Subject: Tracked drilling rig for tunnel work

We equip contractors who put micropiles and ground anchors into tunnels under repair. They need a compact tracked drilling rig that drives in by itself. We expect to sell 20 a year and want a build cost below €190,000 each.

It goes down a shaft whose opening is 4.6 m long and 3 m wide, on a 6.5 t hoist, then through adits 2.1 m wide and 3.1 m high. Where it drills, the crown is 5.2 m above the floor. No exhaust is allowed underground. The site gives 400 V three-phase from 125 A outlets, and we want 55 kW of drive power.

Holes run from vertical to level ahead of the machine, and out to either side. It should cover a row 1.2 m wide without driving. The rods are 1.5 m long and 108 mm in diameter, with 3½ inch API regular threads, and are flushed with water through the middle. Casing goes up to 219 mm. A full string weighs 1,000 kg. At the string we need 7 kNm of torque, 70 rpm for small tools at less torque, 25 kN of pull and 15 kN of push. Joints must be made and broken under power, as nobody may put a wrench on the string.

The rig has to meet EN 16228. Nobody may reach turning rods at full speed. While the crew has access, rotation stays below 30 rpm and feed below 15 m/min.

The air reaches 35 °C, everything gets wet and muddy, and the flushing water is often shut off while the rig works. Site fitters must be able to renew wearing parts with ordinary tools.

The designer's answer:

**What the tunnel and the string demand**

The hardest cases are these:
- full pull on a stuck string with the mast upright
- 1,000 kg hanging ahead of the machine
- 7 kNm of torque reacting through the mast
- the folded rig passing a 2.1 m by 3.1 m adit

**Decisions**

1. **The mast folds back over the machine.** It is 3.75 m long, or 4.11 m over claws and lifting eye. Laid forward from the tilt pin, it would make the rig over 6 m long. Folded back, the rig is 4.12 m long. The mast rises 14° to the rear. Laid level, its underside would be at about 1.41 m, and the water cooler reaches 1.53 m.

2. **A slewing boom covers the row.** A mast fixed to the chassis would need the tracks to move for every hole. The upright drill line stands about 1.56 m ahead of the slewing axis, so ±30° covers an arc 2 × 1.56 × sin 30° = 1.56 m wide.

3. **Slew and roll use bought worm gearboxes.** Roll needs 180° of swing, and a single cylinder on a crank loses its lever before that.
   - Each gearbox gives 800 Nm × 90 × 0.42 = 30 kNm.
   - Slew must hold the 8 kNm drilling torque and, with the mast rolled out level, 15 kN of push at 1.56 m, or 23 kNm. Full push makes 38 kNm, so it must be limited there unless the maker confirms that worm and brake hold it; hard pull must go through the claws.
   - Roll is worst with the mast on its side and the head at the top. Estimated masses give 330 kg × 2.2 m + 600 kg × 1.2 m, or 14 kNm.

4. **The mast slides 600 mm, so its foot can stand on the ground.** Full pull acts 0.935 m from the tilt pin: 40.2 kN × 0.935 m = 37.6 kNm, before the mast's own weight. The 125 mm tilt cylinder holds 229 kN × 0.160 m = 36.6 kNm with the mast upright and the boom raised 18°. The claws must therefore carry a hard pull into the floor.

5. **Two 80 mm cylinders lift the boom.** The string (1,000 kg at 1.89 m from the boom's pivot) and the mast group (1,550 kg at 1.65 m) need about 44 kNm, from estimated masses. At the shortest lever the cylinders give 2 × 125.7 kN × 0.239 m = 60 kNm.

6. **Front legs and rear jacks steady the rig.** Ahead of the feet, the mast group (1,550 kg at 0.8 m) and the string (1,000 kg at 1.04 m) tip with 22 kNm. Tracks and power unit alone hold back more than 25 kNm. At full slew the string hangs 0.78 m and the mast group 0.66 m to the side, and the feet stand 0.76 m out. If the mast then lies out level, the mast group (0.7 m past the feet) and 15 kN of push at a height of 1.32 m tip with 30 kNm; the other 3,950 kg hold back only 29 kNm. At working height each leg can press with 125.7 kN × 0.249 / 0.535 = 59 kN.

7. **A cylinder and leaf chains drive the feed.** A direct cylinder with 1,900 mm of stroke would be about 4.04 m long when extended, longer than the mast. An 80/50 cylinder with 950 mm of stroke moves two sheaves, and the chains double its travel.
   - At 170 bar it gives 85.5 kN × 0.47 = 40.2 kN of pull and 24.5 kN of push.
   - The chain that pulls the head up carries 43 kN, or 47 kN when the relief valve opens a tenth higher, against a strength of 169 kN. The other carries less.

8. **Two motors turn the head.** One large motor of fixed displacement would need a shifting gearbox for the second speed. Two 400 cm³ motors do it with a series-parallel valve, and leave the middle free for water.
   - In parallel: 2 × 1,150 Nm × 68/19 = 8.2 kNm before losses, rated 8 kNm at 42 rpm. In series: 4 kNm at 84 rpm.
   - The spindle is 42CrMo4. At its weakest section, 90 mm outside and 70 mm bore, the shear stress is 88 MPa; fatigue at the thread there is still to be worked out.
   - A shrink coupling rated 11 kNm keeps the saver sub on when the head reverses.

9. **Two clamps handle the joints.** At the foot of the feed, the sub's shoulder stands between them. Each jaw presses with 159 kN. The rear clamp turns 30° on bronze rings, with at least 46.5 kN × 0.322 m = 15 kNm. The opening between the dies takes pipe up to about 230 mm. Their tips stand 212 mm apart, so 219 mm casing has to go in lengthwise, not from the side.

10. **Power and heat.** Drilling at 200 bar and 130 L/min takes 43 kW of oil power. At 250 bar it would take 54 kW before pump losses, so the pump has a power limiter. The motor draws 98 A. About 17 kW of heat is estimated at full load. A water cooler alone would fail when flushing stops, so an air cooler of 0.5 kW/K follows it and holds the oil 34 K above the air.

11. **A hinged mesh cage guards the rods.** Opening it lets a spring-set valve throttle head and feed. Two speed sensors let the safety controller cut the drive above 30 rpm while the cage is open. The valve too passes up to 30 rpm; the brief wants less, so both must be set lower. The valve is set to 10 m/min of feed, but a fault in it could pass 15 m/min unseen. So a third sensor counts 24 holes in the sheave at the mast's foot, one for every 34 mm of feed, and the drive is cut above 12 m/min.

**Making 20 a year**

The cost aim rules out casting patterns and large press tools.

- **Frame, boom, cradle, mast, clamp bodies:** laser-cut, bent and sawn S355, welded. Pin bores and gearbox seats are machined after welding, because welding moves them.
- **Head case:** plates of 24, 79 and 24 mm, ground and screwed together. Its dowel holes are reamed in the assembled case.
- **Pins, spindle, sub stem:** turned 42CrMo4. The sub's threaded joint is bought and welded on.
- **Head gears:** 16MnCr5, hobbed, case-hardened and ground in the bore.
- **Bushes, guide pads, breakout rings:** bronze, turned or cut from plate.
- **Jaws and dies:** C45 jaws, ground to their pockets; hardened O1 dies.
- **Hoods:** vacuum-formed ASA, with 3° draft and 70 mm outer corners. Forty a year don't justify an injection mould.
- **Housing bases, tank, covers:** laser-cut and bent S235.
- **Cages:** bent and coped tube with bought mesh.
- **Bought:** tracks, final drives, cylinders, slewing gearboxes, motors, pumps, valves, coolers, bearings and controls, except the stop relays' circuit board.

**Hoses that follow every joint**

The mast's oil hoses and cables form one 82 mm bundle; the water hose runs beside it, with a loop of its own. The bundle leaves the motor cover, passes a clamp on the boom, slides through a ring on the tilt bracket and enters the mast's back. One free loop serves roll and slide. The head's hoses run inside the mast, then through a drag chain.

**Assembly**

1. Weld, machine and paint the structures; press in the bushes.
2. Fit tank, motor, pumps, valves and cabinet to the frame.
3. Pin on the legs, bolt on the jacks and the tracks' skids, and build up and close the tracks.
4. Bolt down the slewing gearbox and turret; add boom, bracket and roll gearbox.
5. Fit covers, air cooler and console, then the cradle.
6. Bolt the claws to the mast on trestles, and build in feed and head.
7. Lay the mast in the cradle and close its guides.
8. Fit clamps and cages, run hoses and cables, fill, bleed and test the stops.

**Service**

Shims take up wear in the guides. Dies and breakout rings unscrew. The water seals' sleeve slides on over an O-ring, and a cross pin drives it; shrunk on, it would need heat and a puller. A hatch opens over pumps and motor terminals. Claws and skids would need a welder if they were welded on, so both claws stand on one plate with six M16 bolts, and each skid has four sunk M8 screws. Each rig must carry a draw bolt for the pressed bushes, and a spare sub to fit while the worn one is with a welder; neither is in the model yet.

**Check against the brief**

| Target | Verdict |
|---|---|
| 4.6 × 2.1 × 3.1 m travelling | Met: 4.12 × 1.89 × 2.79 m; its tracks drive it with 2 × 8.3 kNm / 0.18 m = 92 kN, against 54 kN of weight |
| Crown at 5.2 m | Met: about 4.95 m in the highest pose of boom, tilt and slide, with the tracks on the floor |
| 6.5 t hoist | Met by estimate: 5.5 t with oil; to be weighed. Four eyes and a 2.4 m spreader |
| 400 V, 125 A, 55 kW, no exhaust | Met: electric motor of 55 kW; 98 A, with 1.5 A for the fan and under 2 A for the controls |
| Vertical to level, either side | Met: level with the boom raised 30° and 16° of tilt, upright at 18° and 94°; roll gives 90° to each side |
| Row of 1.2 m | Met on an arc 1.56 m wide; missed for a straight row of vertical holes. Those at ±0.6 m stand 0.12 m behind the middle one, and with the mast upright the boom can make up only 0.03 m. The buyer must say whether the row may bow so; if not, boom and tilt must make up the other 0.09 m |
| 1.5 m flushed rods, 3½ inch API | Met: 1.9 m travel, hollow spindle, API pin on the sub |
| 219 mm casing | Met only when put in lengthwise; from the side the dies leave 212 mm. Unless lengthwise loading suits the buyer, each jaw must draw back at least 3.5 mm more |
| 7 kNm; 70 rpm | Met: 8 kNm; 84 rpm |
| 25 kN pull, 15 kN push | Met: about 30 kN of pull upright, with the claws on the floor, and 20 kN of push level, after guide friction (0.1 assumed) and head weight; push missed with the boom slewed and the mast rolled out level, until the stance is wider |
| 1,000 kg string | Met straight ahead and with the boom slewed; missed with the mast rolled out level as well, where push can tip the rig. Legs and jacks must stand wider, yet fold in for the adit; a stability sum for every pose must give the width |
| Powered joints | To be tested: 8 kNm on a 108 mm rod needs die friction up to 8 / (2 × 159 × 0.054) = 0.47 |
| 35 °C without water | Met by estimate: 69 °C oil; warning at 75 °C. The heat must be measured in a full-load run |
| Wet and mud | To be tested: the cabinet is IP65, the supply box IP66 |
| EN 16228, no reach to turning rods | Missed: the clamps' throats stay open below the cage. An interlocked guard must close the throats and the gap from clamps to ground, yet leave room for jaws, breakout and casing; its shape and its interlock must be worked out. Creep rotation must come down below 30 rpm. Then it is tested, and so is the sensor that must cut creep feed off before it reaches 15 m/min |
| Ordinary tools | Met: dies, guide pads, breakout rings, claws and skids unscrew; the seals' sleeve slides off once its pin is driven out; pressed bushes and the sub's weld are met only once each rig has its draw bolt and spare sub |
| €190,000 | Not costed; welded plate, bought drives and formed hoods serve it, but a priced parts list must show it |

**Trade-offs that can't stay**

- Nothing measures the load moment, so the driller must reduce the load to the side. As a mistake can tip the rig, load sensors in legs and jacks must stop any move of boom, mast or feed that would lift a foot, and leave the way back free.
- With the boom fully down and the mast tilted beyond about 85°, the hose loops lie against the leg frame.
- At full slew to the far side with the mast upright, the loop touches the far leg if that is stowed. Rubbing can burst a hose, so smooth guards must cover leg frame and far leg. Their shape has to be found on a rig with its hoses filled, clear of the legs' pins and swing; then the hoses' wear on them must be tested.

**Open points**

The model below shows none of these changes yet.
- Needed before release: throat guard, foot sensors, wider stance, hose guards, lower creep speed, draw bolt and spare sub.
- Also before release: the buyer's answers on row and casing, the gearbox maker's answer on full push or a limit to it, the cost, and the sums and tests named above.

design.py (build123d, millimetres) builds the pieces and their assembly, and ends with product, the parts list, where each made piece names the folder of its shop programs. Its other words: bodies: what moves as one, the first standing still; joins: how the copies of a body hold; joints: a tree, each at 0 in the pose drawn; stops: copies that meet at the end of a range; loops: pins that close a linkage; couples: gears, screws, belts and cables; cables: drawn only; order: each copy with the way it comes from, and how far; show: about six seconds of the product at work; digs: goes into the ground; yearly: how many are made in a year; spec: the ratings, loads, sizes and flows of such a product; drives: what moves each axis; tools: tool points with their payload; tolerances: datums, sizes and fits that matter, by piece. Part 1 of 7:

FILE: design.py
"""Compact crawler drill for micropiles and anchors: electric, hydraulic, with a slewing boom and a caged mast."""

import functools
import math
from collections import defaultdict, namedtuple
from contextlib import contextmanager

from build123d import *


X, Y, Z = Vector(1, 0, 0), Vector(0, 1, 0), Vector(0, 0, 1)  # x to the near track, -y forward
SIDES = (1, -1)
CLEAR = {3: 3.2, 6: 6.6, 8: 9, 10: 11, 12: 13.5, 16: 17.5, 20: 22}  # clearance holes
PITCH = {3: 0.5, 4: 0.7, 6: 1, 8: 1.25, 10: 1.5, 12: 1.75, 16: 2, 20: 2.5, 70: 4}
G12, G34, G212, PLUG_THREAD = (20.955, 1.814), (26.441, 1.814), (75.184, 2.309), (16, 1.5)  # diameter and pitch of G1/2, G3/4, G2 1/2 and M16 x 1.5
HEXAGON = {6: (10, 4, 5.2), 8: (13, 5.3, 6.8), 10: (16, 6.4, 8.4), 12: (18, 7.5, 10.8), 16: (24, 10, 14.8), 20: (30, 12.5, 18)}  # flats, head, nut
PLAY, PRESS, CLOSE_IN, LEAD_IN = 0.1, 0.09, 0.07, 1  # pins run free by PLAY; bushes are tight by PRESS, and their bores close in when pressed
FLAG = {30: (24, 8, 40, 8), 40: (32, 8, 55, 10), 50: (38, 10, 70, 10)}  # by pin: radius, thickness, reach to the screw, screw

# Tracks
TRACK_X, SHOE_W, LINK_PITCH, SPROCKET_TEETH, RUN_LINKS = 600, 300, 101.6, 11, 14
AXLE_Z, IDLER_Y = 235, -650
SPROCKET_Y = IDLER_Y + RUN_LINKS * LINK_PITCH
CHAIN_R = LINK_PITCH / 2 / math.sin(math.pi / SPROCKET_TEETH)
LINK_IN, LINK_OUT, LINK_X, CHAIN_BUSH_D, SHOE_T = 28, 30, (25, 47), 32, 8
TREAD_R = CHAIN_R * math.cos(math.pi / SPROCKET_TEETH) - LINK_IN - 0.2
SIDE_W, SIDE_T, SIDE_R, SIDE_Z, SIDE_Y = 240, 8, 20, (100, 335), (-770, 560)
SIDE_IN = SIDE_W / 2 - SIDE_T
ROLLER_D, ROLLER_YS = 90, [-400 + 220 * k for k in range(5)]
ROLLER_Z = AXLE_Z - CHAIN_R + LINK_IN + ROLLER_D / 2 + 0.1
RECOIL_Y, YOKE_H, RECOIL_D = -50, 50, 114
IDLER_GUIDE, IDLER_GUIDE_Y, IDLER_GUIDE_Z = (50, 20), IDLER_Y - 90, YOKE_H / 2 + 0.5  # section, front end, and running face from the axle
IDLER_TIES = {1: (-430, -282), -1: (-282,)}  # above and below the recoil spring
BEAM, BEAM_YS = 140, (-290, 370)
DRIVE_BOLTS, SPROCKET_BOLTS, HUB_D, SPROCKET_T, DRIVE_PLATE_T = (266, 8), (200, 12), 170, 25, 20
DRIVE_SEAT = SIDE_W / 2  # from the track's middle inward to the final drive's flange
DRIVE_RIB, DRIVE_RIB_ZS = (365, 78, 15), ((305, 338), (214, 132))  # each rib's height at the cross beam and at the axle
TENSION_Y, TENSION_HOLE, TENSION_COVER, TENSION_SCREW = -135, (110, 70), (165, 100, 4), 68
TRACK_SKID, TRACK_SKID_Y, TRACK_SKID_FLOOR = (100, 160, 50), 80, 15  # the screws' heads stand on the floor, between the chain's links
TRACK_SKID_SCREWS = [(a * 13, b * 50) for a in SIDES for b in SIDES]

# Main frame and housings
DECK_Z, DECK_T, DECK_X = 650, 20, 400
FRAME_X, FRAME_T, FRAME_Z, FRAME_END, NOSE_Z = 380, 12, 330, 1420, 420
BULKHEAD_YS, OUTRIGGER_YS, WEB_T = (-300, 510, 1320), (200, 1020), 15
# The rig is lifted with its mast down, by four legs from the ends of a spreader 2.4 m long that lies across it and holds them clear of the cage.
FRONT_EYE_AT, EYE_HOLE = (470, -740, 650), 42  # ahead of the centre of gravity wherever slide and head stand
REAR_POST, REAR_POST_WALL, REAR_POST_Z, POST_CAP_T, REAR_EYE_TURN = 100, 8, (FRAME_Z, 1365), 15, 25  # the rear eyes stand above it
REAR_POST_AT = (FRAME_X + REAR_POST / 2, FRAME_END - REAR_POST / 2)
BAY_X, BAY_Y, BAY_R, BAY_DRAFT = (300, 800), (5, 1285), 70, 3
BASE_Z, BASE_T = (625, 773), 4
HOOD_TOP, HOOD_LEAN, HOOD_T = 1345, 90, 4
LATCH_YS, LATCH_Z, LATCH, LATCH_DRAFT, LATCH_SCREW = (275, 875), 890, (150, 100, 20), 6, 45
HOOD_GAP, WASHER_T, HOOD_RIM = 1, 1.6, (40, 2, 10)  # the rim along the inner edge: its width, how far it stands proud, and its ramp
HOOD_SCREW_YS, HOOD_SCREW_Z, HOOD_TAB = (125, 1165), 800, (40, 70, 6)
HOOD_TOP_SCREW_Y, HOOD_REAR_SCREW_Z = 430, 1100
GAUGE_XS, GAUGE_Z, GAUGE_D = (355, 450, 545), 712, 63
SUPPLY_BOX_AT, SUPPLY_BOX, SUPPLY_WALL, SUPPLY_LID_T = (605, 625), (230, 290, 170), 5, 10  # the sealed box behind the near base; the places in it are from its middle
INLET_AT, INLET_PLATE, INLET_SCREWS = (-57, 45), (104, 146), [(a * 40, b * 62) for a in SIDES for b in SIDES]
MAIN_SWITCH_AT, MAIN_SWITCH = (57, -10), (80, 80, 110)
SUPPLY_GLAND, GLAND_D, SUPPLY_BOLTS = (-50, 90), 52, [(s * 98, y) for s in SIDES for y in (55, 125)]
DRAIN_D, DRAINS = 25, [(340, 45), (745, 90), (745, 640), (745, 1190), (340, 1245)]  # of each side housing
COVER_Y, COVER_TOP, COVER_T, COVER_W, COVER_LIP = (20, 1310), 1350, 4, 588, 45
COVER_SCREWS = [(s * 60, y) for s in SIDES for y in (COVER_Y[0] - 28, COVER_Y[1] + 28)]
COVER_LEDGE, LEDGE_SCREW_YS = (32, (150, 1200), 10), (250, 800, 1120)
LEDGE_X = BAY_X[0] - BASE_T - COVER_LEDGE[0] / 2
GRILLE_Z, GRILLE_SLOT, GRILLE_PITCH, GRILLE_COUNT = 930, (165, 10), (177, 16), (3, 30)
HATCH_AT, HATCH, HATCH_LAP, HATCH_T = (-85, 610), (280, 960), 25, 3
HATCH_SCREWS = [(s * (HATCH[0] + HATCH_LAP) / 2, k * 420) for s in SIDES for k in (-1, 0, 1)]
STEP_X, STEP_Y, STEP_Z, POST, POST_WALL, POST_AT, POST_TOP = (100, 310), (-200, -45), 880, 50, 6, (180, -140), 1420
BOTTLE_D, BOTTLE_Z, BOTTLE_SCREW_ZS = 156, 985, (1050, 1250)
COOLER_AT, COOLER_SCREWS = (190, 480), [(0, -205), (0, 205)]
FAN_COOLER, FAN_COOLER_Z, FAN_COOLER_GAP, FAN_COOLER_SCREW, COOLER_RAIL = (560, 560, 110), 1000, 60, (250, 310), (60, 15)  # behind the motor cover
FAN_PORT, FAN_CABLE_X, FAN_BOX = (160, 1240), 240, (60, 30)
CONSOLE_X, CONSOLE_Y, CONSOLE_H, CONSOLE_T, SHELF_T = (350, 600), (480, 1180), 130, 3, 6
CONSOLE_SCREWS = [(x, y) for x in (190, LEDGE_X) for y in LEDGE_SCREW_YS[1:]]
PANEL_Y, PANEL_SCREW, STOP_Y, START_AT, KEY_AT = 830, 165, 610, (550, 20), (550, -20)
ENABLE_AT = (1080, 0)
JACK_AT, JACK_SCREW, JACK_FOOT_Z, JACK_PAD = (560, 1160), 62, 230, (200, 25)

# Power unit
MOTOR_AT, MOTOR_H, MOTOR_FOOT_T, MOTOR_FLANGE, MOUNT_H = (0, 944.5), 225, 28, (450, 22), 40
MOTOR_FEET = [(MOTOR_AT[0] + a * 178, MOTOR_AT[1] + b * 155.5) for a in SIDES for b in SIDES]  # IEC 225M: 356 by 311
MOTOR_Z, BELL_Y, PUMP_Y, GEAR_PUMP_Y = DECK_Z + MOUNT_H + MOTOR_H, 640, 430, 170
BELL_BOLTS, PUMP_SCREW, GEAR_PUMP_SCREW = (400, 8, 22.5), 90.5, 53.2  # IEC flange FF400; SAE C and SAE A, two bolts
TANK_AT, TANK, TANK_T, TANK_FOOT = (-540, 770), (430, 620, 540), 3, 20
THERMOMETER_AT, THERMOMETER_H = (100, -150), 60  # on the suction side of the baffle
TANK_SCREWS, FILTER_AT, FILTER_SCREW = [(a * 70, b * 200) for a in (0.5, -2) for b in SIDES], (0, 150), 62
VALVE_ATS, VALVE_SCREWS = ((520, 300), (-520, 300)), [(a * 195, b * 50) for a in SIDES for b in SIDES]
CABINET_AT, CABINET, EARTH_AT = (840, 1040), (440, 560, 220), (470, 1010)
CABINET_SCREWS = [(a * 180, b * 240) for a in SIDES for b in SIDES]
STARTER_AT, SUPPLY_AT, CONTROLLER_AT, SAFETY_AT, BOARD_AT = (-90, 80), (100, 180), (-70, -160), (115, 35), (125, -120)
STARTER, SUPPLY, CONTROLLER, SAFETY, BOARD = (170, 260, 170), (110, 125, 120), (170, 120, 45), (90, 100, 110), (120, 90, 1.6)
BOARD_SCREWS, FUSE_AT, STANDOFF_H, CABINET_BACK = [(a * 55, b * 40) for a in SIDES for b in SIDES], (-21.25, 24), 12, 10
BOARD_TERMINALS = {"supply": (-35, 38), "valves": (12, 38), "coils": (-24, -38), "feedback": (36, -38)}
SLEW_HOSE_HOLE, COOLER_HOLE, CONSOLE_HOLE, WATER_AT = (330, -268), (COOLER_AT[0] - 30, COOLER_AT[1]), (230, 960), (-150, -110)
CONSOLE_BUSH_Z = 35
HOSE_WAY_AT, HOSE_WAY, COVER_HOLE_D, TOOTHED_T, LUG_PALM_T = (360, 875), (460, 350, 50), 110, 0.8, 2
COVER_HOLE, RETURN_HOLE, WATER_HOLE, WATER_SCREWS = (-215, 1000), (1110, 1255), (25, 690), [(0, s * 35) for s in SIDES]
COOLER_WAY, RETURN_HOLE_D, WATER_HOLE_D = (90, 260), 54, 40

# Front stabilisers: (x, z) in their plane
LEG_Y, A_GAP, A_T = -1160, 100, 20
LEG_PIVOT, LEG_RAM_AT, LEG_PIN, LEG_SWING = (225, 305), (115, 660), 40, 70
FOOT_PIN, EAR_PIN, LEG_R, LEG_W, LEG_T = (518, 258), (525, 437), 55, 80, 12  # from the pivot
LEG_ANGLE = math.degrees(math.atan2(FOOT_PIN[1], FOOT_PIN[0]))
LEG_HUB, BUSH_FLANGE = (80, 90, 50), 4
A_EAR_R, A_CAP, A_RIB, A_RIB_Z = 45, (140, A_GAP + A_T, 8), (170, 12, 10), 603
SOLE, SOLE_DROP, EAR_FLAG = (380, 170, 15), 60, 255
FOOT_REST = math.degrees(math.asin((SOLE_DROP - LEG_R) / (SOLE[0] / 2)))
NOSE_Y = LEG_Y + A_GAP / 2 + A_T

# Turret, boom and tilt bracket: (y, z) in their planes
Slewing = namedtuple("Slewing", "d inner outer ratio dowels")  # bolt circles as (diameter, bolts, first angle); dowels in each of them
SLEW_GEAR, ROLL_GEAR = Slewing(660, (430, 16, 11.25), (560, 16, 11.25), 90, 0), Slewing(540, (330, 16, 11.25), (450, 12, 15), 90, 2)
SEAT_T, PILOT_H, PILOT_PLAY, SEAT_DOWEL, SOCKET_HOLE = 22, 3, 0.2, (16, 40), 36  # the gearboxes' seats are faced after welding, which leaves a pilot
SLEW_SEAT, SLEW_Z, SLEW_BORE = (640, 37), DECK_Z + 2, 300
TOOLING_D, DISC_TOOLING, SLEW_TOOLING = 8, (230, 4, 45), (340, 4, 45)  # holes by which a plate is screwed down to be milled
GEAR_H, GEAR_CASE_H, WORM_D, WORM_TUBE_D, WORM_L = 100, 70, 60, 94, 400
WORM_TORQUE, WORM_EFFICIENCY = 800, 0.42  # Nm of the motor
LIMIT_BOX = 80, 70  # the limit switch on the worm's tail
GUARD_X, MOTOR_GUARD_SCREWS = 235, [(55, s * 78) for s in SIDES]
SLEW_Y, SLEW_ANGLE, MAST_ANGLE, DISC_T = -640, 3, 14, 20
TURRET_Z, TILT_AT, LIFT_BASE = SLEW_Z + GEAR_H, (-620, 1015), (290, 840)
CHEEK_X, CHEEK_T, CHEEK_HOLE, BOOM_PIN = 105, 25, (20, 900), 50
TURRET_WEB_Y, WEB_HOLE_Z, TURRET_HOSE_AT = 165, 115, (275, 1045)  # the hoses leave the turret behind the lift cylinders' swing
BOOM_ROOT, LIFT_EYE, TILT_BASE, TILT_EYE = (960, -70), (185, -230), (860, 75), (180, 105)  # from the tilt pin, along the mast
BOOM_X, BOOM_T, BOOM_TOP, BOOM_BOTTOM = 80, 10, -5, -145
BOOM_HUB, BOSS, LOCK_AT, LIFT_X, BRACKET_Z = (100, 200, 60), (90, 79), 65, 185, 158
LOOP_D, LOOP_H, WATER_OFF, WATER_HOSE = 82, 70, 60, 30  # the mast's wrapped bundle, its height in its clamps, and the water hose beside it
LOOP_X, BOOM_CLAMP_AT, HOSE_GUIDE_AT, SLIDE_HOSE_AT = CHEEK_X + CHEEK_T + LOOP_H, (450, -20), (-125, 85), (-70, 112)  # on the far side
HOSE_GUIDE, HOSE_GUIDE_R, HOSE_GUIDE_ROD, HOSE_GUIDE_GAP, HOSE_GUIDE_LEAN = (120, 156), 30, 12, 1, 25  # the ring on the tilt bracket, along its rod's middle
CLAMP_FOOT_BLOCK = (60, 60, LOOP_X - LOOP_H - BOOM_X - BOOM_T)

# Cradle and mast: from the roll axis, y along the mast, z toward the drill line
MAST_RISE, CRADLE_Z, CRADLE_Y, CRADLE_WALL_X = 235, 45, (-440, 695), 120
CRADLE_TOP, CRADLE_TAIL, CRADLE_HOLE_D, CRADLE_HOLE_YS = CRADLE_Z + SEAT_T, (540, 590, 100), 30, (-345, -110, 110, 345)
MAST_X, MAST_Z, MAST_Y, MAST_T = 120, (160, 400), (-770, 2980), 10
RAIL, FACE_RAIL_Y, BACK_RAIL_Y = (40, 30), (MAST_Y[0], 2450), (-700, 1250)
GUIDE_L, GUIDE_X, GUIDE_BOLT_X, GUIDE_PITCH, PAD_T, KEEPER_T, GUIDE_PLAY = 180, (131, 205), 184, 60, 10, 20, 0.2
SHIM_T, SPACER_SLOT, SPACER_NIPPLE_Y = 1, 4, GUIDE_PITCH / 2
SPACER_T, SPACER_X = RAIL[1] + 2 * GUIDE_PLAY - SHIM_T, MAST_X + RAIL[0] + 0.3
LEDGE_Z, CRADLE_GUIDE_YS = MAST_Z[0] - GUIDE_PLAY - PAD_T, (-340, 345)
LUG_H, LUG_T, LUG_GAP, SMALL_PIN, LUG_FOOT = (MAST_Z[0] - CRADLE_TOP) / 2, 15, 36, 30, (-40, 55)
SLIDE_BASE_Y, SLIDE_EYE_Y, SLIDE_RANGE = 620, -280, (-500, 100)
FEED_RANGE, FEED_BASE, FEED_OUT = (-500, 1400), (2650, 280), 250
END_SHEAVE_R, BLOCK_SHEAVE_R, SHEAVE_W, CHAIN_T, END_SHEAVE_YS = 129, 80, 50, 24, (-185, 2830)
END_SHEAVE_Z = FEED_BASE[1] - BLOCK_SHEAVE_R + END_SHEAVE_R
FEED_SENSOR_AT, PULSES = (-125, 267), (11, 24)  # in the mast's near side; diameter and number of the holes that it counts
TANG_BOLTS, BLOCK_AXLES, BLOCK_T = (1190, 1260), (1395, 1585), 12  # from the closed cylinder's base pin
ANCHOR, ANCHOR_YS, ANCHOR_SHIM_T, CLEVIS_PIN_AT = (60, 50), (-16, 2530), 3, 24
CHAIN_LUG_YS, TAKE_UP, CHAIN_BOLT_L = (504, 930), 52, 120  # the lugs' outer faces; each chain's bolt can be drawn in by two links
CHAIN_BOLT_OUT = TAKE_UP + HEXAGON[20][2]
SADDLE_Y, SADDLE_X, SADDLE_H, SADDLE_SCREWS = 1700, 27, 110, [(0, s * 32) for s in SIDES]
SKID, SKID_AT = (60, 30), (sum(BLOCK_AXLES) / 2, 70)
HAND_HOLE_YS, MAST_HOLE_X, MAST_HOLE_Y, MAST_HOLE_D, SIDE_HOLE = (200, 620, 1310, 1900), -17, -620, 134, (-680, 298)
CLEAT_YS = (-290, 440, 860)  # they hold the head's hoses to the far wall, clear of the feed block
CLEAT_LANES = [(-92, 190, 28), (-92, 221, 28), (-92, 253, 30), (-70, 205, 12), (-70, 237, 8)]  # x, z and diameter: oil, oil, water, leak oil, speed sensors
FEED_STOP = (30, 40, 35)
CLAW_BOLTS = [(s * 60, z) for s in SIDES for z in (190, 280, 370)]
PIPE_X, PIPE_Z, PIPE_PITCH, PIPE_CLAMP_YS = 150, 314, 18, (-570, -80)
CAP_T, CAP_R, CAP_SCREWS = 15, 35, [(MAST_Y[1] - 35, z) for z in (225, 335)]
CARRIAGE_Y, CARRIAGE_T, CARRIAGE_Z = (450, 930), 25, MAST_Z[1] + GUIDE_PLAY + PAD_T
CARRIAGE_GUIDE_YS = (CARRIAGE_Y[0] + GUIDE_L / 2, CARRIAGE_Y[1] - GUIDE_L / 2)
DRILL_Z = 700

# Rotary head
HEAD_Y, HEAD_PLATE_T, HEAD_RING_T, HEAD_R, HEAD_END_R, GROUND_OFF = 560, 24, 79, 174, 105, 0.5
MODULE, WHEEL_TEETH, PINION_TEETH, FACE_W, BACKLASH = 4, 68, 19, 60, 0.2
PINION_X = MODULE * (WHEEL_TEETH + PINION_TEETH) / 2
HEAD_BOLTS = [(a * x, b * z) for x, z in ((80, 138), (190, 92)) for a in SIDES for b in SIDES] + [(0, 160), (0, -160), (262, 0), (-262, 0)]
HEAD_DOWELS, HEAD_FOOT_Y, HEAD_FOOT_T = [(140, 108), (-140, -108)], (530, 850), 20
HEAD_FOOT_BOLTS = [(s * 125, y) for s in SIDES for y in (720, 770, 820)]
BEARING, HOUSING_D, HOUSING_L, OIL_SEAL, WATER_SEAL = (90, 160, 32.5), 186, 61, (90, 120, 12), (60, 80, 10)
WHEEL_SEAT, WHEEL_BORE, COLLAR, NOSE_L, TAIL_L, TAIL_D, FLUSH_D = 100, 145, (115, 9.5), 115, 150, 50, 25
SUB_THREAD, SUB_D, SUB_BORE, SUB_L, SUB_FLATS, SUB_LOCK = 70, 108, 32, 545, (95, 60, -130), (155, 108)  # SUB_L is from shoulder to shoulder
ROD_PIN, ROD_PIN_BORE = (88.9, 65.1, 95.25), 38  # API 3 1/2 regular, taper 1:4, 5 threads an inch: its two diameters and its length
TOOL_JOINT_L, SUB_SPIGOT, SUB_BEVEL = 200, (60, 15), (80, 8)  # from the shoulder to the weld; the spigot that centres it; the weld's root and half its mouth
LANTERN, SWIVEL_FLANGE, SKIRT_H, HEAD_FOOT_GAPS = (70, 8), (200, 20), 13, (35, 620, 800)
HEAD_MOTOR_SHAFT, HEAD_MOTOR_PILOT, HEAD_MOTOR_BOLTS, SWIVEL_BOLTS = 40, 125, (160, 4, 45), (156, 4, 45)
PINION_KEY = (12, 8, 5, 70)  # DIN 6885: width, height, depth in the shaft, length
OIL_TANK, OIL_TANK_AT, OIL_WAY_Z = (80, 65, 70), (50, 110), 37  # the expansion tank's diameter, height and stem; the housing's vent
NEEDLE, OIL_PLUG_R, SEAL_PLATE_T, PORT_PAD, HEAD_VALVE_T = (60, 68, 20), 120, 5, (68, 175), 50

# Clamps: (x, z) from the drill line
CLAMP_YS, CLAMP_GAP, CLAMP_T, THROAT_R, CLAMP_X, EAR_Z = (-700, -450), 120, 25, 118, 240, 130
CLAMP_BASE_T, CLAMP_BASE_X, CLAMP_BOLT_YS = 20, 205, (-588, -322)
CLAMP_SCREW_Y, RAIL_X = -735, MAST_X + RAIL[0] / 2  # two screws from below hold the fixed clamp's front down when the head pulls
CLAMP_FOOT = MAST_Z[1] + CLAMP_BASE_T - DRILL_Z
JAW, JAW_X, JAW_GUIDE, JAW_GUIDE_Z, JAW_RAM_SCREW, DIE_SCREW = (110, 87), 152, (138, 30), 55.5, 38, 35
JAW_W = CLAMP_GAP - 2 * GUIDE_PLAY  # along the drill line a jaw fills its pocket, so that the plates carry the string
DIE, DIE_STEPS = (106, 100, 52), [(47, 47), (42, 42), (37, 38), (32, 34), (27, 31), (22, 29), (17, 27), (12, 24)]  # half width and height of each tooth's step
QUENCH_R = 0.5  # least radius of an inside corner in a hardened piece
DIE_SINK = 18, 10  # diameter and depth of the counterbores
TENON, JAW_CHANNEL = (64, 7), (64.1, 6)  # the die's tenon takes the torque
RING_R, RING_T, RING_PLAY, YOKE_BOLT_X, KEEL_R, BRIDGE_T = 170, 25, 0.3, 184, 270, 25
YOKE_R, YOKE_MOUTH, YOKE_DOWEL_X, RING_SCREW_R, RING_SCREW_STEP, RING_SINK = 225, 135, 140, 150, 35, (20, 13)
FRONT_YOKE_Y, REAR_YOKE_Y = (CLAMP_YS[1] + s * (CLAMP_GAP / 2 + CLAMP_T + 1) for s in (-1, 1))  # their inner faces
BREAK_BASE, BREAK_EYE, BREAK_Y, BREAK_SWING = (300, -250), (460, 90), FRONT_YOKE_Y - RING_T - LUG_GAP / 2, 30
VALVE_BOX, VALVE_BOX_Y, SHEET_T = (170, 150, 120), -705, 3
MANIFOLD_X = [CLAMP_BASE_X + VALVE_BOX[0] - SHEET_T - depth for depth in (90, 0)]

# Cages
HOOP_D, CAGE_RAIL_D, TUBE_WALL, HOOP_YS = 30, 25, 2, (-335, 930)
CAGE_TOP, CAGE_X, CAGE_R, CAGE_LEAN, CAGE_KNEE_Z, KNEE_R, SKIRT_LEAN, SKIRT_L = 1005, 549, 280, 10, 205, 90, 30, 125
CAGE_RAIL_ZS, HINGE, HINGE_R, ARM_T, ARM_GAP, PEG_D, LATCH_PIN_D = (750, 255), (590, 430), 35, 15, 3, 18, 16
REAR_HOOP_YS, REAR_X, REAR_TOP, REAR_R, REAR_RAIL_Z = (1030, 2030), 395, 905, 250, 635
SILL, SILL_Z, SILL_Y, REAR_ARM_YS = 40, 400, (1000, 2400), (1120, 2300)
ARM_YS = (HOOP_YS[0] - HOOP_D / 2 - ARM_GAP - ARM_T / 2, HOOP_YS[1] + HOOP_D / 2 + ARM_GAP + ARM_T / 2)
ARM_FLANGE, ARM_Z, ARM_SCREW, SWITCH_AT = (130, 52, 10), 266, 45, (505, 440)
MESH_PITCH, MESH_WIRE = 40, 3
CARRIER_Y, CARRIER_TOP, CARRIER_END = 2500, 965, 1500
STOP_BOX_AT, STOP_BOX, STOP_BOX_SCREWS = (418, 323), (72, 72, 60), [(s * 15, s * 22) for s in SIDES]
STAY_BASE, STAY_EYE, STAY_Y, STAY_PIN = (460, 478), (445, 814), 978, (12, 30)
DRAG_X, DRAG_D, DRAG_R, DRAG_END_H, DRAG_END_SCREW = -285, 80, 150, 46, 34  # the head's drag chain
DRAG_YS, TROUGH_X, TROUGH_Y, TROUGH_H, TROUGH_SCREW_X = (1740, 1100), (233, 371), (1100, 2760), 40, 340  # the chain's fixed and moving end
TROUGH_WINDOW, TROUGH_WINDOW_Y = (84, 270), 1545  # the head's hoses rise through it, behind the cage's swing
TROUGH_Z, HOSE_BRACKET_T, HOSE_BRACKET_SCREW_YS = SILL_Z + SILL / 2, 8, (810, 870)
DRAG_ZS = [TROUGH_Z + SHEET_T + DRAG_END_H + k * 2 * DRAG_R for k in (0, 1)]

# Cylinders: bore, rod, tube, pin to pin closed, stroke, pin, eye width, pin to shoulder
Ram = namedtuple("Ram", "bore rod tube closed stroke pin eye neck")
LEG_RAM = Ram(80, 45, 95, 640, 350, LEG_PIN, 54, 70)
LIFT_RAM = Ram(80, 45, 95, 670, 340, BOOM_PIN, 50, 55)
TILT_RAM = Ram(125, 63, 145, 680, 320, BOOM_PIN, 70, 80)
SLIDE_RAM = Ram(70, 45, 82, 800, 600, SMALL_PIN, 34, 45)
BREAK_RAM = Ram(63, 40, 73, 375, 188, SMALL_PIN, 34, 45)
FEED_RAM = Ram(80, 50, 95, 1190, 950, BOOM_PIN, SHEAVE_W, 55)
JAW_RAM = Ram(90, 63, 108, 225, 105, 0, 0, 0)
JACK_RAM = Ram(90, 70, 110, 620, 450, 0, 0, 0)
STAY_RAM = Ram(24, 10, 28, 333, 200, STAY_PIN[0] + PLAY, 23, 20)
PISTON_L, RAM_BASE_T, RAM_FLANGE_T = 35, 20, 20
BAR, FEED_BAR, RELIEF = 250, 170, 1.1  # working pressures; the relief valves open a tenth higher

S235, S355, C45, CRMO, GEAR_STEEL, BRONZE = "mild steel S235", "structural steel S355", "steel C45", "alloy steel 42CrMo4", "case-hardening steel 16MnCr5", "phosphor bronze"
WHITE, BLUE, NAVY, RED, DARK, PALE, BLACK, ZINC = "#e6e4d6 paint", "#1d4bb0 paint", "#1a2c66 paint", "#9e2a24 paint", "#4a4640 paint", "#b9cfc8 paint", "black paint", "zinc steel"

PIECES = {}


def piece(**entry):
    """Lists the function's piece under its name, and builds it only once."""
    def listed(make):
        key = make.__name__.removeprefix("make_")
        PIECES[key.replace("_", " ").capitalize()] = entry if "bought" in entry else {"folder": key, **entry}
        return functools.cache(make)
    return listed


def made(material, finish, **more):
    return piece(material=material, finish=finish, **more)


def bought(name, finish, kg, material="steel", **more):
    return piece(bought=name, finish=finish, material=material, grams=round(kg * 1000), **more)


def thread(size, start, way, depth, male=False):
    d, pitch = size if isinstance(size, tuple) else (size, PITCH[size])
    return {"male": male, "d": d, "pitch": pitch, "from": list(start), "to": list(Vector(start) + way * depth)}


def polar(r, angle):
    return r * math.cos(math.radians(angle)), r * math.sin(math.radians(angle))


def bolt_circle(d, count, start=0):
    return [polar(d / 2, start + 360 * k / count) for k in range(count)]


def square(half):
    return [(a * half, b * half) for a in SIDES for b in SIDES]


def moved(points, by):
    return [(x + by[0], y + by[1]) for x, y in points]


def quarter_turned(points):
    return [(-y, x) for x, y in points]


def both(*half):
    """A symmetric outline from its right half."""
    return [*half, *((-p[0], *p[1:]) for p in reversed(half))]


def at(point, z=Z, x=None):
    return Location(Plane(point, x_dir=x, z_dir=z))


def yz(x, y=0, z=0):
    """Place of a plate that stands along the machine, from x toward +x."""
    return at((x, y, z), X, Y)


def xz(y, x=0, z=0, side=1):
    """Place of a plate that stands across the machine, from y forward; for side -1 turned round, from y rearward."""
    return at((x, y, z), -Y * side, X * side)


def corner_edges(corners, closed):
    points, edges, last = [Vector(*c[:2]) for c in corners], [], []
    for k, p in enumerate(points):
        r = corners[k][2] if len(corners[k]) > 2 else 0
        if r:
            a, b = (points[k - 1] - p).normalized(), (points[(k + 1) % len(points)] - p).normalized()
            half = math.radians(a.get_angle(b)) / 2
            last.append((p + a * (r / math.tan(half)), p + (a + b).normalized() * (r / math.sin(half) - r), p + b * (r / math.tan(half))))
        else:
            last.append((p,))
    for k, arc in enumerate(last):
        if len(arc) == 3:
            edges.append(Edge.make_three_point_arc(*arc))
        if (closed or k + 1 < len(last)) and (arc[-1] - last[(k + 1) % len(last)][0]).length > 1e-6:
            edges.append(Edge.make_line(arc[-1], last[(k + 1) % len(last)][0]))
    return edges


def outline(*corners, mode=Mode.ADD):
    """Sketches a polygon; a third number rounds that corner."""
    add(Face(Wire(corner_edges(corners, True))), mode=mode)


def lobes(*circles, mode=Mode.ADD):
    """Sketches the outline that runs anticlockwise round circles (x, y, r) and sharp corners (x, y); a negative radius is a hollow."""
    discs, runs, edges = [(Vector(*c[:2]), c[2] if len(c) > 2 else 0) for c in circles], [], []
    for (a, ra), (b, rb) in zip(discs, discs[1:] + discs[:1]):
        angle = math.atan2((b - a).Y, (b - a).X) - math.acos((ra - rb) / (b - a).length)
        out = Vector(math.cos(angle), math.sin(angle))
        runs.append((a + out * ra, b + out * rb, angle))
    for k, (centre, r) in enumerate(discs):
        before, after = runs[k - 1], runs[k]
        if r:
            middle = before[2] + math.copysign(((after[2] - before[2]) * math.copysign(1, r)) % math.tau, r) / 2
            edges.append(Edge.make_three_point_arc(before[1], centre + Vector(math.cos(middle), math.sin(middle)) * r, after[0]))
        edges.append(Edge.make_line(*after[:2]))
    add(Face(Wire(edges)), mode=mode)


def folded(points, t, r):
    """Sketches the section of a sheet t thick whose middle runs through the points, bent to the inside radius r, or to one for each bend."""
    points, flanks = [Vector(*p) for p in points], {1: [], -1: []}
    ways = [(b - a).normalized() for a, b in zip(points, points[1:])]
    radii = [0, *(r if isinstance(r, list) else [r] * (len(points) - 2)), 0]
    for p, a, b, r in zip(points, ways[:1] + ways, ways + ways[-1:], radii):
        turn, across = a.cross(b).Z, Z.cross(a + b) / (1 + a.dot(b))
        for side in SIDES:
            q = p + across * (side * t / 2)
            flanks[side].append((q.X, q.Y, 0 if abs(turn) < 1e-9 else r if turn * side > 0 else r + t))
    outline(*flanks[-1], *reversed(flanks[1]))


def holes(d, points, on=Plane.XY, depth=None):
    """Holes square to a plane: right through, or blind with a drill's point."""
    with Locations(*[Location(on) * Pos(*p) for p in points]):
        if depth is None:
            Hole(d / 2)
        else:
            Cylinder(d / 2, depth, align=(Align.CENTER, Align.CENTER, Align.MAX), mode=Mode.SUBTRACT)
            with Locations((0, 0, -depth)):
                Cone(0, d / 2, 0.3 * d, align=(Align.CENTER, Align.CENTER, Align.MAX), mode=Mode.SUBTRACT)


def pin_hole(d, centre, flag_angle):
    """The bore for a pin, and the tapped hole for its flag."""
    holes(d, [centre])
    holes(FLAG[d][3], moved([polar(FLAG[d][2], flag_angle)], centre))


def block(x, y, z, mode=Mode.ADD):
    """A box between the given limits."""
    with Locations((sum(x) / 2, sum(y) / 2, sum(z) / 2)):
        Box(abs(x[1] - x[0]), abs(y[1] - y[0]), abs(z[1] - z[0]), mode=mode)


def barrel(d, start, way, length, mode=Mode.ADD):
    """A cylinder from a point along a direction."""
    with Locations(at(start, way)):
        Cylinder(d / 2, length, align=(Align.CENTER, Align.CENTER, Align.MIN), mode=mode)


def turned(*profile):
    """Revolves a profile of (diameter, z) about z."""
    add(Solid.revolve(Plane.XZ * Face(Wire.make_polygon([(d / 2, z) for d, z in profile])), 360, Axis.Z))


def sleeve_profile(d, bore, length):
    c = LEAD_IN
    return [(bore + 2 * c, 0), (d - 2 * c, 0), (d, c), (d, length - c), (d - 2 * c, length), (bore + 2 * c, length), (bore, length - c), (bore, c)]


def pm(v):
    return -v, v


def grease_way(seat, depth, tapped=8):
    """A tapped hole for a nipple in a face, and the drilling from it to what it greases."""
    holes(6, [(0, 0)], seat, tapped)
    barrel(5, seat.origin, -seat.z_dir, depth, Mode.SUBTRACT)


# Standard fasteners and pins


@functools.cache
def make_bolt(d, length):
    flats, head, _ = HEXAGON[d]
    with BuildPart() as p:
        with BuildSketch():
            RegularPolygon(flats / 2, 6, major_radius=False)
        extrude(amount=head)
        barrel(d, (0, 0, 0), -Z, length)
    return p.part


@functools.cache
def make_screw(d, length):
    with BuildPart() as p:
        barrel({3: 5.5, 4: 7, 6: 10, 8: 13, 10: 16}.get(d, 1.5 * d), (0, 0, 0), Z, d)
        with BuildSketch(Plane.XY.offset(d)):
            RegularPolygon(0.41 * d, 6, major_radius=False)
        extrude(amount=-0.55 * d, mode=Mode.SUBTRACT)
        barrel(d, (0, 0, 0), -Z, length)
    return p.part


@functools.cache
def make_nut(d):
    with BuildPart() as p:
        with BuildSketch():
            RegularPolygon(HEXAGON[d][0] / 2, 6, major_radius=False)
            Circle(d / 2, mode=Mode.SUBTRACT)
        extrude(amount=HEXAGON[d][2])
    return p.part


@bought("hexagon weld nut with flange ISO 21670 M6", "steel", 0.007, threads=[thread(6, (0, 0, 0), Z, 7.5)])
def make_weld_nut():
    with BuildPart() as p:
        with BuildSketch():
            RegularPolygon(6.5, 6, major_radius=False)
        extrude(amount=7.5)
        barrel(18.5, (0, 0, 0), Z, 2)
        holes(6, [(0, 0)])
    return p.part


@bought("straight cone grease nipple M6 x 1", ZINC, 0.003, threads=[thread(6, (0, 0, 0), -Z, 5.5, True)])
def make_grease_nipple():
    with BuildPart() as p:
        with BuildSketch():
            RegularPolygon(3.5, 6, major_radius=False)
        extrude(amount=3)
        turned((0, -5.5), (6, -5.5), (6, 3), (4.9, 4.4), (4.9, 5.8), (6.5, 6.8), (6.5, 7.9), (3.2, 10.5), (0, 10.5))
        holes(2, [(0, 0)])
    return p.part


def pin(d, grip):
    """A pin that passes the grip below z = 0, and its flag above."""
    top, size = FLAG[d][1], d - PLAY
    with BuildPart() as p:
        turned((0, -grip), (size - 4, -grip), (size, 3 - grip), (size, top - LEAD_IN), (size - 2 * LEAD_IN, top), (0, top))
    return p.part


def flag(d):
    r, t, reach, screw = FLAG[d]
    with BuildPart() as p:
        with BuildSketch():
            lobes((0, 0, r), (reach, 0, 1.5 * screw))
        extrude(amount=t)
        holes(d + 0.2, [(0, 0)])
        holes(CLEAR[screw], [(reach, 0)])
    return p.part


def flanged_bush(size, length):
    d, bore, c = size + 10 + PRESS, size + CLOSE_IN, LEAD_IN / 2
    with BuildPart() as p:
        turned((bore + 2 * c, -length), (d - 2 * c, -length), (d, 1.5 - length), (d, 0), (size + 24, 0), (size + 24, BUSH_FLANGE), (bore + 2 * c, BUSH_FLANGE), (bore, BUSH_FLANGE - c), (bore, c - length))
    return p.part


def sleeve(d, bore, length):
    with BuildPart() as p:
        turned(*sleeve_profile(d, bore, length))
    return p.part


def pivot_hub(d, length, bore):
    """It is bored after welding; grease enters between its two bushes."""
    with BuildPart() as p:
        turned(*sleeve_profile(d, bore, length))
        barrel(6, (0, 0, length / 2), X, d, Mode.SUBTRACT)
    return p.part


def flat(w, h, t):
    with BuildPart() as p:
        with BuildSketch():
            Rectangle(w, h)
        extrude(amount=t)
    return p.part


def box_tube(w, wall, length):
    with BuildPart() as p:
        with BuildSketch():
            RectangleRounded(w, w, 2 * wall)
            RectangleRounded(w - 2 * wall, w - 2 * wall, wall, mode=Mode.SUBTRACT)
        extrude(amount=length)
    return p.part


@made(S355, DARK)
def make_small_flag():
    return flag(SMALL_PIN)


@made(S355, DARK)
def make_leg_flag():
    return flag(LEG_PIN)


@made(S355, ZINC)
def make_boom_flag():
    return flag(BOOM_PIN)


@made(CRMO, "steel")
def make_leg_pin():
    return pin(LEG_PIN, A_GAP + 2 * A_T - 1)


@made(CRMO, "steel")
def make_ear_pin():
    return pin(LEG_PIN, LEG_W)


@made(CRMO, "steel")
def make_block_pin():
    return pin(BOOM_PIN, SHEAVE_W + 2 + 2 * BLOCK_T)


@made(CRMO, "steel")
def make_mast_pin():
    return pin(BOOM_PIN, 2 * MAST_X)


@made(CRMO, "steel")
def make_boom_pin():
    return pin(BOOM_PIN, 2 * (CHEEK_X + CHEEK_T))


@made(CRMO, "steel")
def make_tilt_ram_pin():
    return pin(BOOM_PIN, TILT_RAM.eye + 2 + 2 * CHEEK_T)


@made(CRMO, "steel")
def make_clevis_pin():
    return pin(SMALL_PIN, LUG_GAP + 2 * LUG_T)


@made(CRMO, "steel")
def make_cage_pin():
    return pin(SMALL_PIN, 48)


LIFT_PIN_L = 2 * LIFT_X + LIFT_RAM.eye + 2


@made(CRMO, "steel")
def make_lift_pin():
    with BuildPart() as p:
        d = BOOM_PIN - PLAY
        turned((0, 0), (d - 3, 0), (d, 2), (d, LIFT_PIN_L - 2), (d - 3, LIFT_PIN_L), (0, LIFT_PIN_L))
        holes(16, [(0, 0)], Plane.XY.offset(LIFT_PIN_L), 32)
        holes(16, [(0, 0)], Plane((0, 0, 0), z_dir=-Z), 32)
    return p.part


@made(S355, DARK)
def make_pin_cap():
    with BuildPart() as p:
        with BuildSketch():
            Circle(38)
        extrude(amount=10)
        holes(CLEAR[16], [(0, 0)])
    return p.part


@made(BRONZE, "bronze")
def make_leg_bush():
    return flanged_bush(LEG_PIN, 36)


@made(BRONZE, "bronze")
def make_boom_bush():
    return flanged_bush(BOOM_PIN, 60)


# Hydraulic cylinders: closed, the base pin along y at the origin, the rod toward +x


def ram_name(ram, ends="eye ends"):
    return f"hydraulic cylinder {ram.bore}/{ram.rod} x {ram.stroke}, {ends}, with load-holding valve, {BAR} bar"


def push(ram, bar=BAR):
    return math.pi / 4 * ram.bore ** 2 * bar / 10


def pull(ram):
    return push(ram) * (1 - (ram.rod / ram.bore) ** 2)


def ram_ports(ram):
    return ram.neck + RAM_BASE_T + 12, ram.neck + RAM_BASE_T + PISTON_L + ram.stroke - 12


def ram_eye(ram, x, way):
    barrel(1.8 * ram.pin + 4, (x, -ram.eye / 2, 0), Y, ram.eye)
    block((x, x + way * (ram.neck + 1)), pm(min(ram.eye, ram.rod) / 2 - 1), pm(0.7 * ram.pin))
    barrel(ram.pin, (x, -ram.eye / 2, 0), Y, ram.eye, Mode.SUBTRACT)


def ram_barrel(ram, ports=Z):
    front = ram.closed - ram.neck - 8
    with BuildPart() as p:
        barrel(ram.tube, (ram.neck, 0, 0), X, front - ram.neck)
        chamfer(p.edges().filter_by(GeomType.CIRCLE), 2)
        for x in ram_ports(ram) if ports else ():
            barrel(22, (x, 0, 0), ports, ram.tube / 2 + 10)
        ram_eye(ram, 0, 1)
        barrel(ram.bore, (ram.neck + RAM_BASE_T, 0, 0), X, PISTON_L + ram.stroke, Mode.SUBTRACT)
        barrel(ram.rod + 0.1, (ram.neck + RAM_BASE_T, 0, 0), X, front, Mode.SUBTRACT)
    return p.part


def ram_rod(ram, eye=True):
    tail = ram.neck + RAM_BASE_T
    with BuildPart() as p:
        barrel(ram.bore - 0.1, (tail, 0, 0), X, PISTON_L)
        barrel(ram.rod, (tail, 0, 0), X, ram.closed - ram.neck - tail)
        if eye:
            ram_eye(ram, ram.closed, -1)
    return p.part


def flange_ram_barrel(ram, flange, flange_z, screws):
    """Its rod leaves downward at z = 0."""
    room = PISTON_L + ram.stroke
    with BuildPart() as p:
        barrel(ram.tube, (0, 0, 0), Z, ram.closed)
        chamfer(p.edges().group_by(Axis.Z)[-1], 6)
        with BuildSketch(Plane.XY.offset(flange_z)):
            RectangleRounded(*flange, 10)
        extrude(amount=RAM_FLANGE_T)
        holes(CLEAR[16], screws)
        barrel(36, (0, 0, ram.closed), Z, 14)
        barrel(ram.bore, (0, 0, ram.closed - RAM_BASE_T), -Z, room, Mode.SUBTRACT)
        barrel(ram.rod + 0.1, (0, 0, 0), Z, ram.closed - RAM_BASE_T, Mode.SUBTRACT)
    return p.part


def flange_ram_rod(ram, proud):
    with BuildPart() as p:
        barrel(ram.bore - 0.1, (0, 0, ram.closed - RAM_BASE_T), -Z, PISTON_L)
        barrel(ram.rod, (0, 0, -proud), Z, ram.closed - RAM_BASE_T + proud)
        barrel(16, (0, 0, -proud), Z, 36, Mode.SUBTRACT)
    return p.part


@bought(ram_name(LEG_RAM), BLUE, 14)
def make_leg_barrel():
    return ram_barrel(LEG_RAM, -Z)


@bought(ram_name(LEG_RAM), "chrome", 9)
def make_leg_rod():
    return ram_rod(LEG_RAM)


@bought(ram_name(LIFT_RAM), NAVY, 14)
def make_lift_barrel():
    with BuildPart() as p:
        add(ram_barrel(LIFT_RAM))
        with BuildSketch(Plane.XY.offset(LIFT_RAM.bore / 2 + 2)), Locations((335, 0)):  # the load-holding valve
            RectangleRounded(130, 50, 6)
        extrude(amount=55)
    return p.part


@bought(ram_name(LIFT_RAM), "chrome", 8)
def make_lift_rod():
    return ram_rod(LIFT_RAM)


@bought(ram_name(TILT_RAM), BLUE, 34)
def make_tilt_barrel():
    return ram_barrel(TILT_RAM)


@bought(ram_name(TILT_RAM), "chrome", 20)
def make_tilt_rod():
    return ram_rod(TILT_RAM)


@bought(ram_name(SLIDE_RAM), BLUE, 10.5)
def make_slide_barrel():
    return ram_barrel(SLIDE_RAM, -Y)


@bought(ram_name(SLIDE_RAM), "chrome", 10)
def make_slide_rod():
    return ram_rod(SLIDE_RAM)


@bought(ram_name(BREAK_RAM), RED, 4.5)
def make_breakout_barrel():
    return ram_barrel(BREAK_RAM, -Z)


@bought(ram_name(BREAK_RAM), "chrome", 4)
def make_breakout_rod():
    return ram_rod(BREAK_RAM)


@bought(ram_name(FEED_RAM, "eye and tang"), DARK, 22)
def make_feed_barrel():
    return ram_barrel(FEED_RAM, Y)


@bought(ram_name(FEED_RAM, "eye and tang"), "chrome", 22)
def make_feed_rod():
    with BuildPart() as p:
        add(ram_rod(FEED_RAM, eye=False))
        block((FEED_RAM.closed - FEED_RAM.neck, TANG_BOLTS[1] + 40), pm(SHEAVE_W / 2 + 1), pm(45))
        holes(CLEAR[20], [(x, 0) for x in TANG_BOLTS], Plane.XZ)
    return p.part


JAW_RAM_SCREWS = [(a * (JAW_GUIDE_Z + JAW_GUIDE[1] / 2), b * JAW_RAM_SCREW) for a in SIDES for b in SIDES]
JAW_PROUD, JACK_PROUD, JACK_FLANGE_Z = CLAMP_X - JAW_X - JAW[1], 45, DECK_Z - DECK_T - RAM_FLANGE_T - JACK_FOOT_Z - JACK_PAD[1] - 45


@bought(ram_name(JAW_RAM, "front flange"), "#4f86b8 paint", 10.5)
def make_jaw_barrel():
    with BuildPart() as p:
        add(flange_ram_barrel(JAW_RAM, (174, CLAMP_GAP), 0, JAW_RAM_SCREWS))
        block((-85, 0), pm(22), (JAW_RAM.closed - 18, JAW_RAM.closed + 12))  # the load-holding valve
    return p.part


@bought(ram_name(JAW_RAM, "front flange"), "chrome", 5.8, threads=[thread(16, (0, 0, -JAW_PROUD), Z, 36)])
def make_jaw_rod():
    return flange_ram_rod(JAW_RAM, JAW_PROUD)


@bought(ram_name(JACK_RAM, "middle flange"), NAVY, 24)
def make_jack_barrel():
    return flange_ram_barrel(JACK_RAM, (160, 160), JACK_FLANGE_Z, square(JACK_SCREW))


@bought(ram_name(JACK_RAM, "middle flange"), "chrome", 20, threads=[thread(16, (0, 0, -JACK_PROUD), Z, 36)])
def make_jack_rod():
    return flange_ram_rod(JACK_RAM, JACK_PROUD)


# Undercarriage


def chain_pin(k):
    """Where the kth pin of a track lies, in (y, z)."""
    wrap, k = SPROCKET_TEETH / 2, k % (2 * RUN_LINKS + SPROCKET_TEETH)
    if k <= RUN_LINKS:
        return Vector(IDLER_Y + k * LINK_PITCH, AXLE_Z - CHAIN_R)
    if k <= RUN_LINKS + wrap:
        return Vector(SPROCKET_Y, AXLE_Z) + Vector(*polar(CHAIN_R, 180 * (k - RUN_LINKS) / wrap - 90))
    if k <= 2 * RUN_LINKS + wrap:
        return Vector(SPROCKET_Y - (k - RUN_LINKS - wrap) * LINK_PITCH, AXLE_Z + CHAIN_R)
    return Vector(IDLER_Y, AXLE_Z) + Vector(*polar(CHAIN_R, 90 + 180 * (k - 2 * RUN_LINKS - wrap) / wrap))


@bought("steel track chain, 39 links of 101.6 pitch, with 300 mm triple-grouser shoes", "#55514a paint", 215)
def make_track():
    pins = [chain_pin(k) for k in range(2 * RUN_LINKS + SPROCKET_TEETH)]
    links = [at((a + b) / 2, Z, b - a) for a, b in zip(pins, pins[1:] + pins[:1])]
    with BuildPart() as shoe:
        plate, tip, end = -LINK_OUT - SHOE_T, CHAIN_R - AXLE_Z, LINK_PITCH / 2 - 2
        with BuildSketch():
            grousers = [q for u in (-40, 0, 40) for q in ((u - 7, plate), (u - 4, tip), (u + 4, tip), (u + 7, plate))]
            outline((-end, plate), *grousers, (end, plate), (end, 1 - LINK_OUT), (-end, 1 - LINK_OUT))
        extrude(amount=SHOE_W / 2, both=True)
        for u, v in ((a * 20, b * 36) for a in SIDES for b in SIDES):
            block((u - 8, u + 8), (plate, plate - 8), (v - 8, v + 8))  # shoe bolts
    with BuildPart() as p:
        for side in SIDES:
            with BuildSketch(Plane.XY.offset(side * LINK_X[0])):
                for v, mode in ((-LINK_OUT, Mode.ADD), (LINK_IN, Mode.SUBTRACT)):
                    ways = [((b - a).normalized(), (c - b).normalized()) for a, b, c in zip(pins[-1:] + pins, pins, pins[1:] + pins[:1])]
                    corners = [q + Z.cross(a + b) * (v / (1 + a.dot(b))) for q, (a, b) in zip(pins, ways) if a.cross(b).Z > 1e-6]
                    outline(*[(q.X, q.Y) for q in corners], mode=mode)
            extrude(amount=side * (LINK_X[1] - LINK_X[0]))
        with Locations(*pins):
            Cylinder(CHAIN_BUSH_D / 2, 2 * LINK_X[1] + 8)
        with Locations(*links):
            add(shoe.part)
    return p.part

def track_cheek(side):
    """Half of a track's frame; the two are welded along the top."""
    x, top = side * (SIDE_W - SIDE_T) / 2, SIDE_Z[1] - SIDE_T / 2
    with BuildPart() as p:
        with BuildSketch(Plane.XZ.offset(-SIDE_Y[1])):
            folded([(x, SIDE_Z[0]), (x, top), (0, top)], SIDE_T, SIDE_R)
        extrude(amount=SIDE_Y[1] - SIDE_Y[0])
        with BuildSketch(Plane.YZ):  # room for the idler, and the nose
            outline((-465, 340), (-800, 340), (-800, 90), (-720, 90), (SIDE_Y[0], 150), (SIDE_Y[0], 270), (-740, 300), (-465, 300))
        extrude(amount=SIDE_W, both=True, mode=Mode.SUBTRACT)
        holes(CLEAR[16], [(y, ROLLER_Z) for y in ROLLER_YS], Plane.YZ)
        with BuildSketch(Plane.YZ), Locations((TENSION_Y, AXLE_Z)):  # hand hole at the tensioner's grease valve
            RectangleRounded(*TENSION_HOLE, 25)
        extrude(amount=SIDE_W, both=True, mode=Mode.SUBTRACT)
        holes(8, [(TENSION_Y + s * TENSION_SCREW, AXLE_Z) for s in SIDES], Plane.YZ)
        holes(8, [(u, v) for u, v in moved(TRACK_SKID_SCREWS, (0, TRACK_SKID_Y)) if u * side > 0])
    return p.part


@made(S235, DARK)
def make_tensioner_cover():
    with BuildPart() as p:
        with BuildSketch():
            RectangleRounded(*TENSION_COVER[:2], 25)
        extrude(amount=TENSION_COVER[2])
        holes(CLEAR[8], [(s * TENSION_SCREW, 0) for s in SIDES])
    return p.part


@made(S355, DARK)
def make_near_track_cheek():
    return track_cheek(1)


@made(S355, DARK)
def make_far_track_cheek():
    return track_cheek(-1)


@made(S355, DARK)
def make_track_bulkhead():
    with BuildPart() as p:
        with BuildSketch():
            outline(*both((SIDE_IN, 190), (SIDE_IN, SIDE_Z[1] - SIDE_T, SIDE_R)))
        extrude(amount=15)
        holes(CLEAR[20], [(0, AXLE_Z)])
    return p.part


@made(S355, DARK)
def make_idler_guide():
    """It stands on edge to the cheek and runs back to the bulkhead: two of them carry the idler's side thrust."""
    return flat(*IDLER_GUIDE, RECOIL_Y - IDLER_GUIDE_Y)


@made(S355, DARK)
def make_idler_tie():
    """It joins the cheeks and their guides across the recoil spring, so that the fork cannot spread."""
    with BuildPart() as p:
        with BuildSketch():
            outline(*both((SIDE_IN, IDLER_GUIDE_Z + IDLER_GUIDE[1]), (SIDE_IN, SIDE_Z[1] - SIDE_T - AXLE_Z, SIDE_R)))
            Circle(RECOIL_D / 2 + 5, mode=Mode.SUBTRACT)
        extrude(amount=15)
    return p.part


@made(S355, DARK)
def make_track_skid():
    """It is screwed on, to be renewed; the heads lie deep, so that it can wear."""
    w, length, t = TRACK_SKID
    with BuildPart() as p:
        add(flat(w, length, t))
        with Locations(*[(x, y, t) for x, y in TRACK_SKID_SCREWS]):
            CounterBoreHole(CLEAR[8] / 2, 7.5, t - TRACK_SKID_FLOOR)
    return p.part


@made(S355, DARK)
def make_cross_beam():
    return box_tube(BEAM, 8, 2 * TRACK_X - SIDE_W)


@made(S355, DARK)
def make_drive_plate():
    """It laps the track frame and butts on the rear cross beam."""
    front = BEAM_YS[1] + BEAM / 2 - SPROCKET_Y
    with BuildPart() as p:
        with BuildSketch():
            lobes((0, 0, 155), (front, FRAME_Z - AXLE_Z - 5), (front, -70))
        extrude(amount=DRIVE_PLATE_T)
        holes(182, [(0, 0)])
        holes(12, bolt_circle(*DRIVE_BOLTS, 22.5))
    return p.part


@made(S355, DARK)
def make_drive_rib():
    """Two of them make a channel of the drive plate, which takes the chain's pull into the cross beam."""
    length, width, t = DRIVE_RIB
    with BuildPart() as p:
        with BuildSketch():
            outline((0, 0), (length, 0), (length, 20), (length - 100, width, 60), (0, width))
        extrude(amount=t / 2, both=True)
    return p.part


@bought("track roller 90 with shaft, sealed for life", DARK, 9, threads=[thread(16, (0, 0, s * SIDE_IN), -Z * s, 32) for s in SIDES])
def make_track_roller():
    half = [(16, SIDE_IN - 32), (16, SIDE_IN), (50, SIDE_IN), (50, 62), (110, 60), (110, 52), (ROLLER_D, 49), (ROLLER_D, 22), (70, 18)]
    with BuildPart() as p:
        turned((0, SIDE_IN - 32), *half, *((d, -z) for d, z in reversed(half)), (0, 32 - SIDE_IN))
    return p.part


IDLER = "track idler 290 with yoke, recoil spring and grease tensioner"


@bought(IDLER, DARK, 26)
def make_idler_wheel():
    half = [(50.1, 48), (100, 48), (110, 12), (2 * TREAD_R - 50, 12), (2 * TREAD_R - 36, LINK_X[1]), (2 * TREAD_R, LINK_X[1]), (2 * TREAD_R, 23), (2 * TREAD_R + 30, 20)]
    with BuildPart() as p:
        turned(*half, *((d, -z) for d, z in reversed(half)))
    return p.part


@bought(IDLER, DARK, 28, threads=[thread(20, (0, RECOIL_Y - IDLER_Y, 0), -Y, 40)])
def make_idler_yoke():
    tail = RECOIL_Y - IDLER_Y
    with BuildPart() as p:
        for s in SIDES:
            block((s * 49, s * (SIDE_IN - 1)), (-55, 110), pm(YOKE_H / 2))
            block((s * 52, s * 85), (110, 200), pm(YOKE_H / 2))
        block(pm(85), (175, 205), pm(YOKE_H / 2))
        barrel(RECOIL_D, (0, 175, 0), Y, 30)
        barrel(50, (-60, 0, 0), X, 120)
        barrel(80, (0, 205, 0), Y, tail - 205)
        for k in range(7):  # coils of the recoil spring
            barrel(RECOIL_D, (0, 210 + 40 * k, 0), Y, 24)
        barrel(22, (-75, TENSION_Y - IDLER_Y, 0), X, 150)  # grease valve and bleeder
        barrel(20, (0, tail, 0), -Y, 40, Mode.SUBTRACT)
    return p.part


FINAL_DRIVE = "planetary final drive gearbox 50:1 with piston motor and spring brake, 8.3 kNm"
HUB_SEAT = DRIVE_SEAT - SPROCKET_T / 2


@bought(FINAL_DRIVE, DARK, 36)
def make_final_drive_case():
    with BuildPart() as p:
        turned((0, -85), (150, -85), (181, -70), (181, 0), (294, 0), (294, 18), (210, 18), (210, HUB_SEAT - 25), (120, HUB_SEAT - 25), (120, HUB_SEAT + 60), (0, HUB_SEAT + 60))
        holes(CLEAR[12], bolt_circle(*DRIVE_BOLTS, 22.5))
    return p.part


@bought(FINAL_DRIVE, DARK, 24, threads=[thread(12, (x, y, HUB_SEAT), -Z, 24) for x, y in bolt_circle(*SPROCKET_BOLTS)])
def make_final_drive_hub():
    end = DRIVE_SEAT + 125
    with BuildPart() as p:
        turned((120.1, HUB_SEAT - 24), (230, HUB_SEAT - 24), (230, HUB_SEAT), (HUB_D, HUB_SEAT), (HUB_D, end - 6), (HUB_D - 12, end), (0, end), (0, HUB_SEAT + 61), (120.1, HUB_SEAT + 61))
        holes(12, bolt_circle(*SPROCKET_BOLTS))
        with Locations((0, 0, end)), PolarLocations(66, 10):
            Cylinder(6, 8)  # the cover's screws
    return p.part


@made("wear steel 450 HB", DARK)
def make_sprocket():
    seat, step = CHAIN_BUSH_D / 2 + 0.15, 360 / SPROCKET_TEETH
    with BuildPart() as p:
        with BuildSketch():
            lobes(*[c for k in range(SPROCKET_TEETH) for c in ((*polar(CHAIN_R, step * k - 90), -seat), (*polar(CHAIN_R + 1, step * k - 90 + 9.5), 9), (*polar(CHAIN_R + 1, step * k - 90 + step - 9.5), 9))])
        extrude(amount=SPROCKET_T)
        holes(HUB_D + 0.4, [(0, 0)])
        holes(CLEAR[12], bolt_circle(*SPROCKET_BOLTS))
    return p.part


# Main frame


def bay_edge(x, inset=0.0):
    """Front and rear of a side housing at x; they close in toward the outside, as the hood's tool needs."""
    taper = (x - BAY_X[0]) * math.tan(math.radians(BAY_DRAFT)) + inset / math.cos(math.radians(BAY_DRAFT))
    return BAY_Y[0] + taper, BAY_Y[1] - taper


def bay_line(start, inset):
    out = BAY_X[1] - inset
    return [(start, bay_edge(start, inset)[0]), (out, bay_edge(out, inset)[0]), (out, bay_edge(out, inset)[1]), (start, bay_edge(start, inset)[1])]
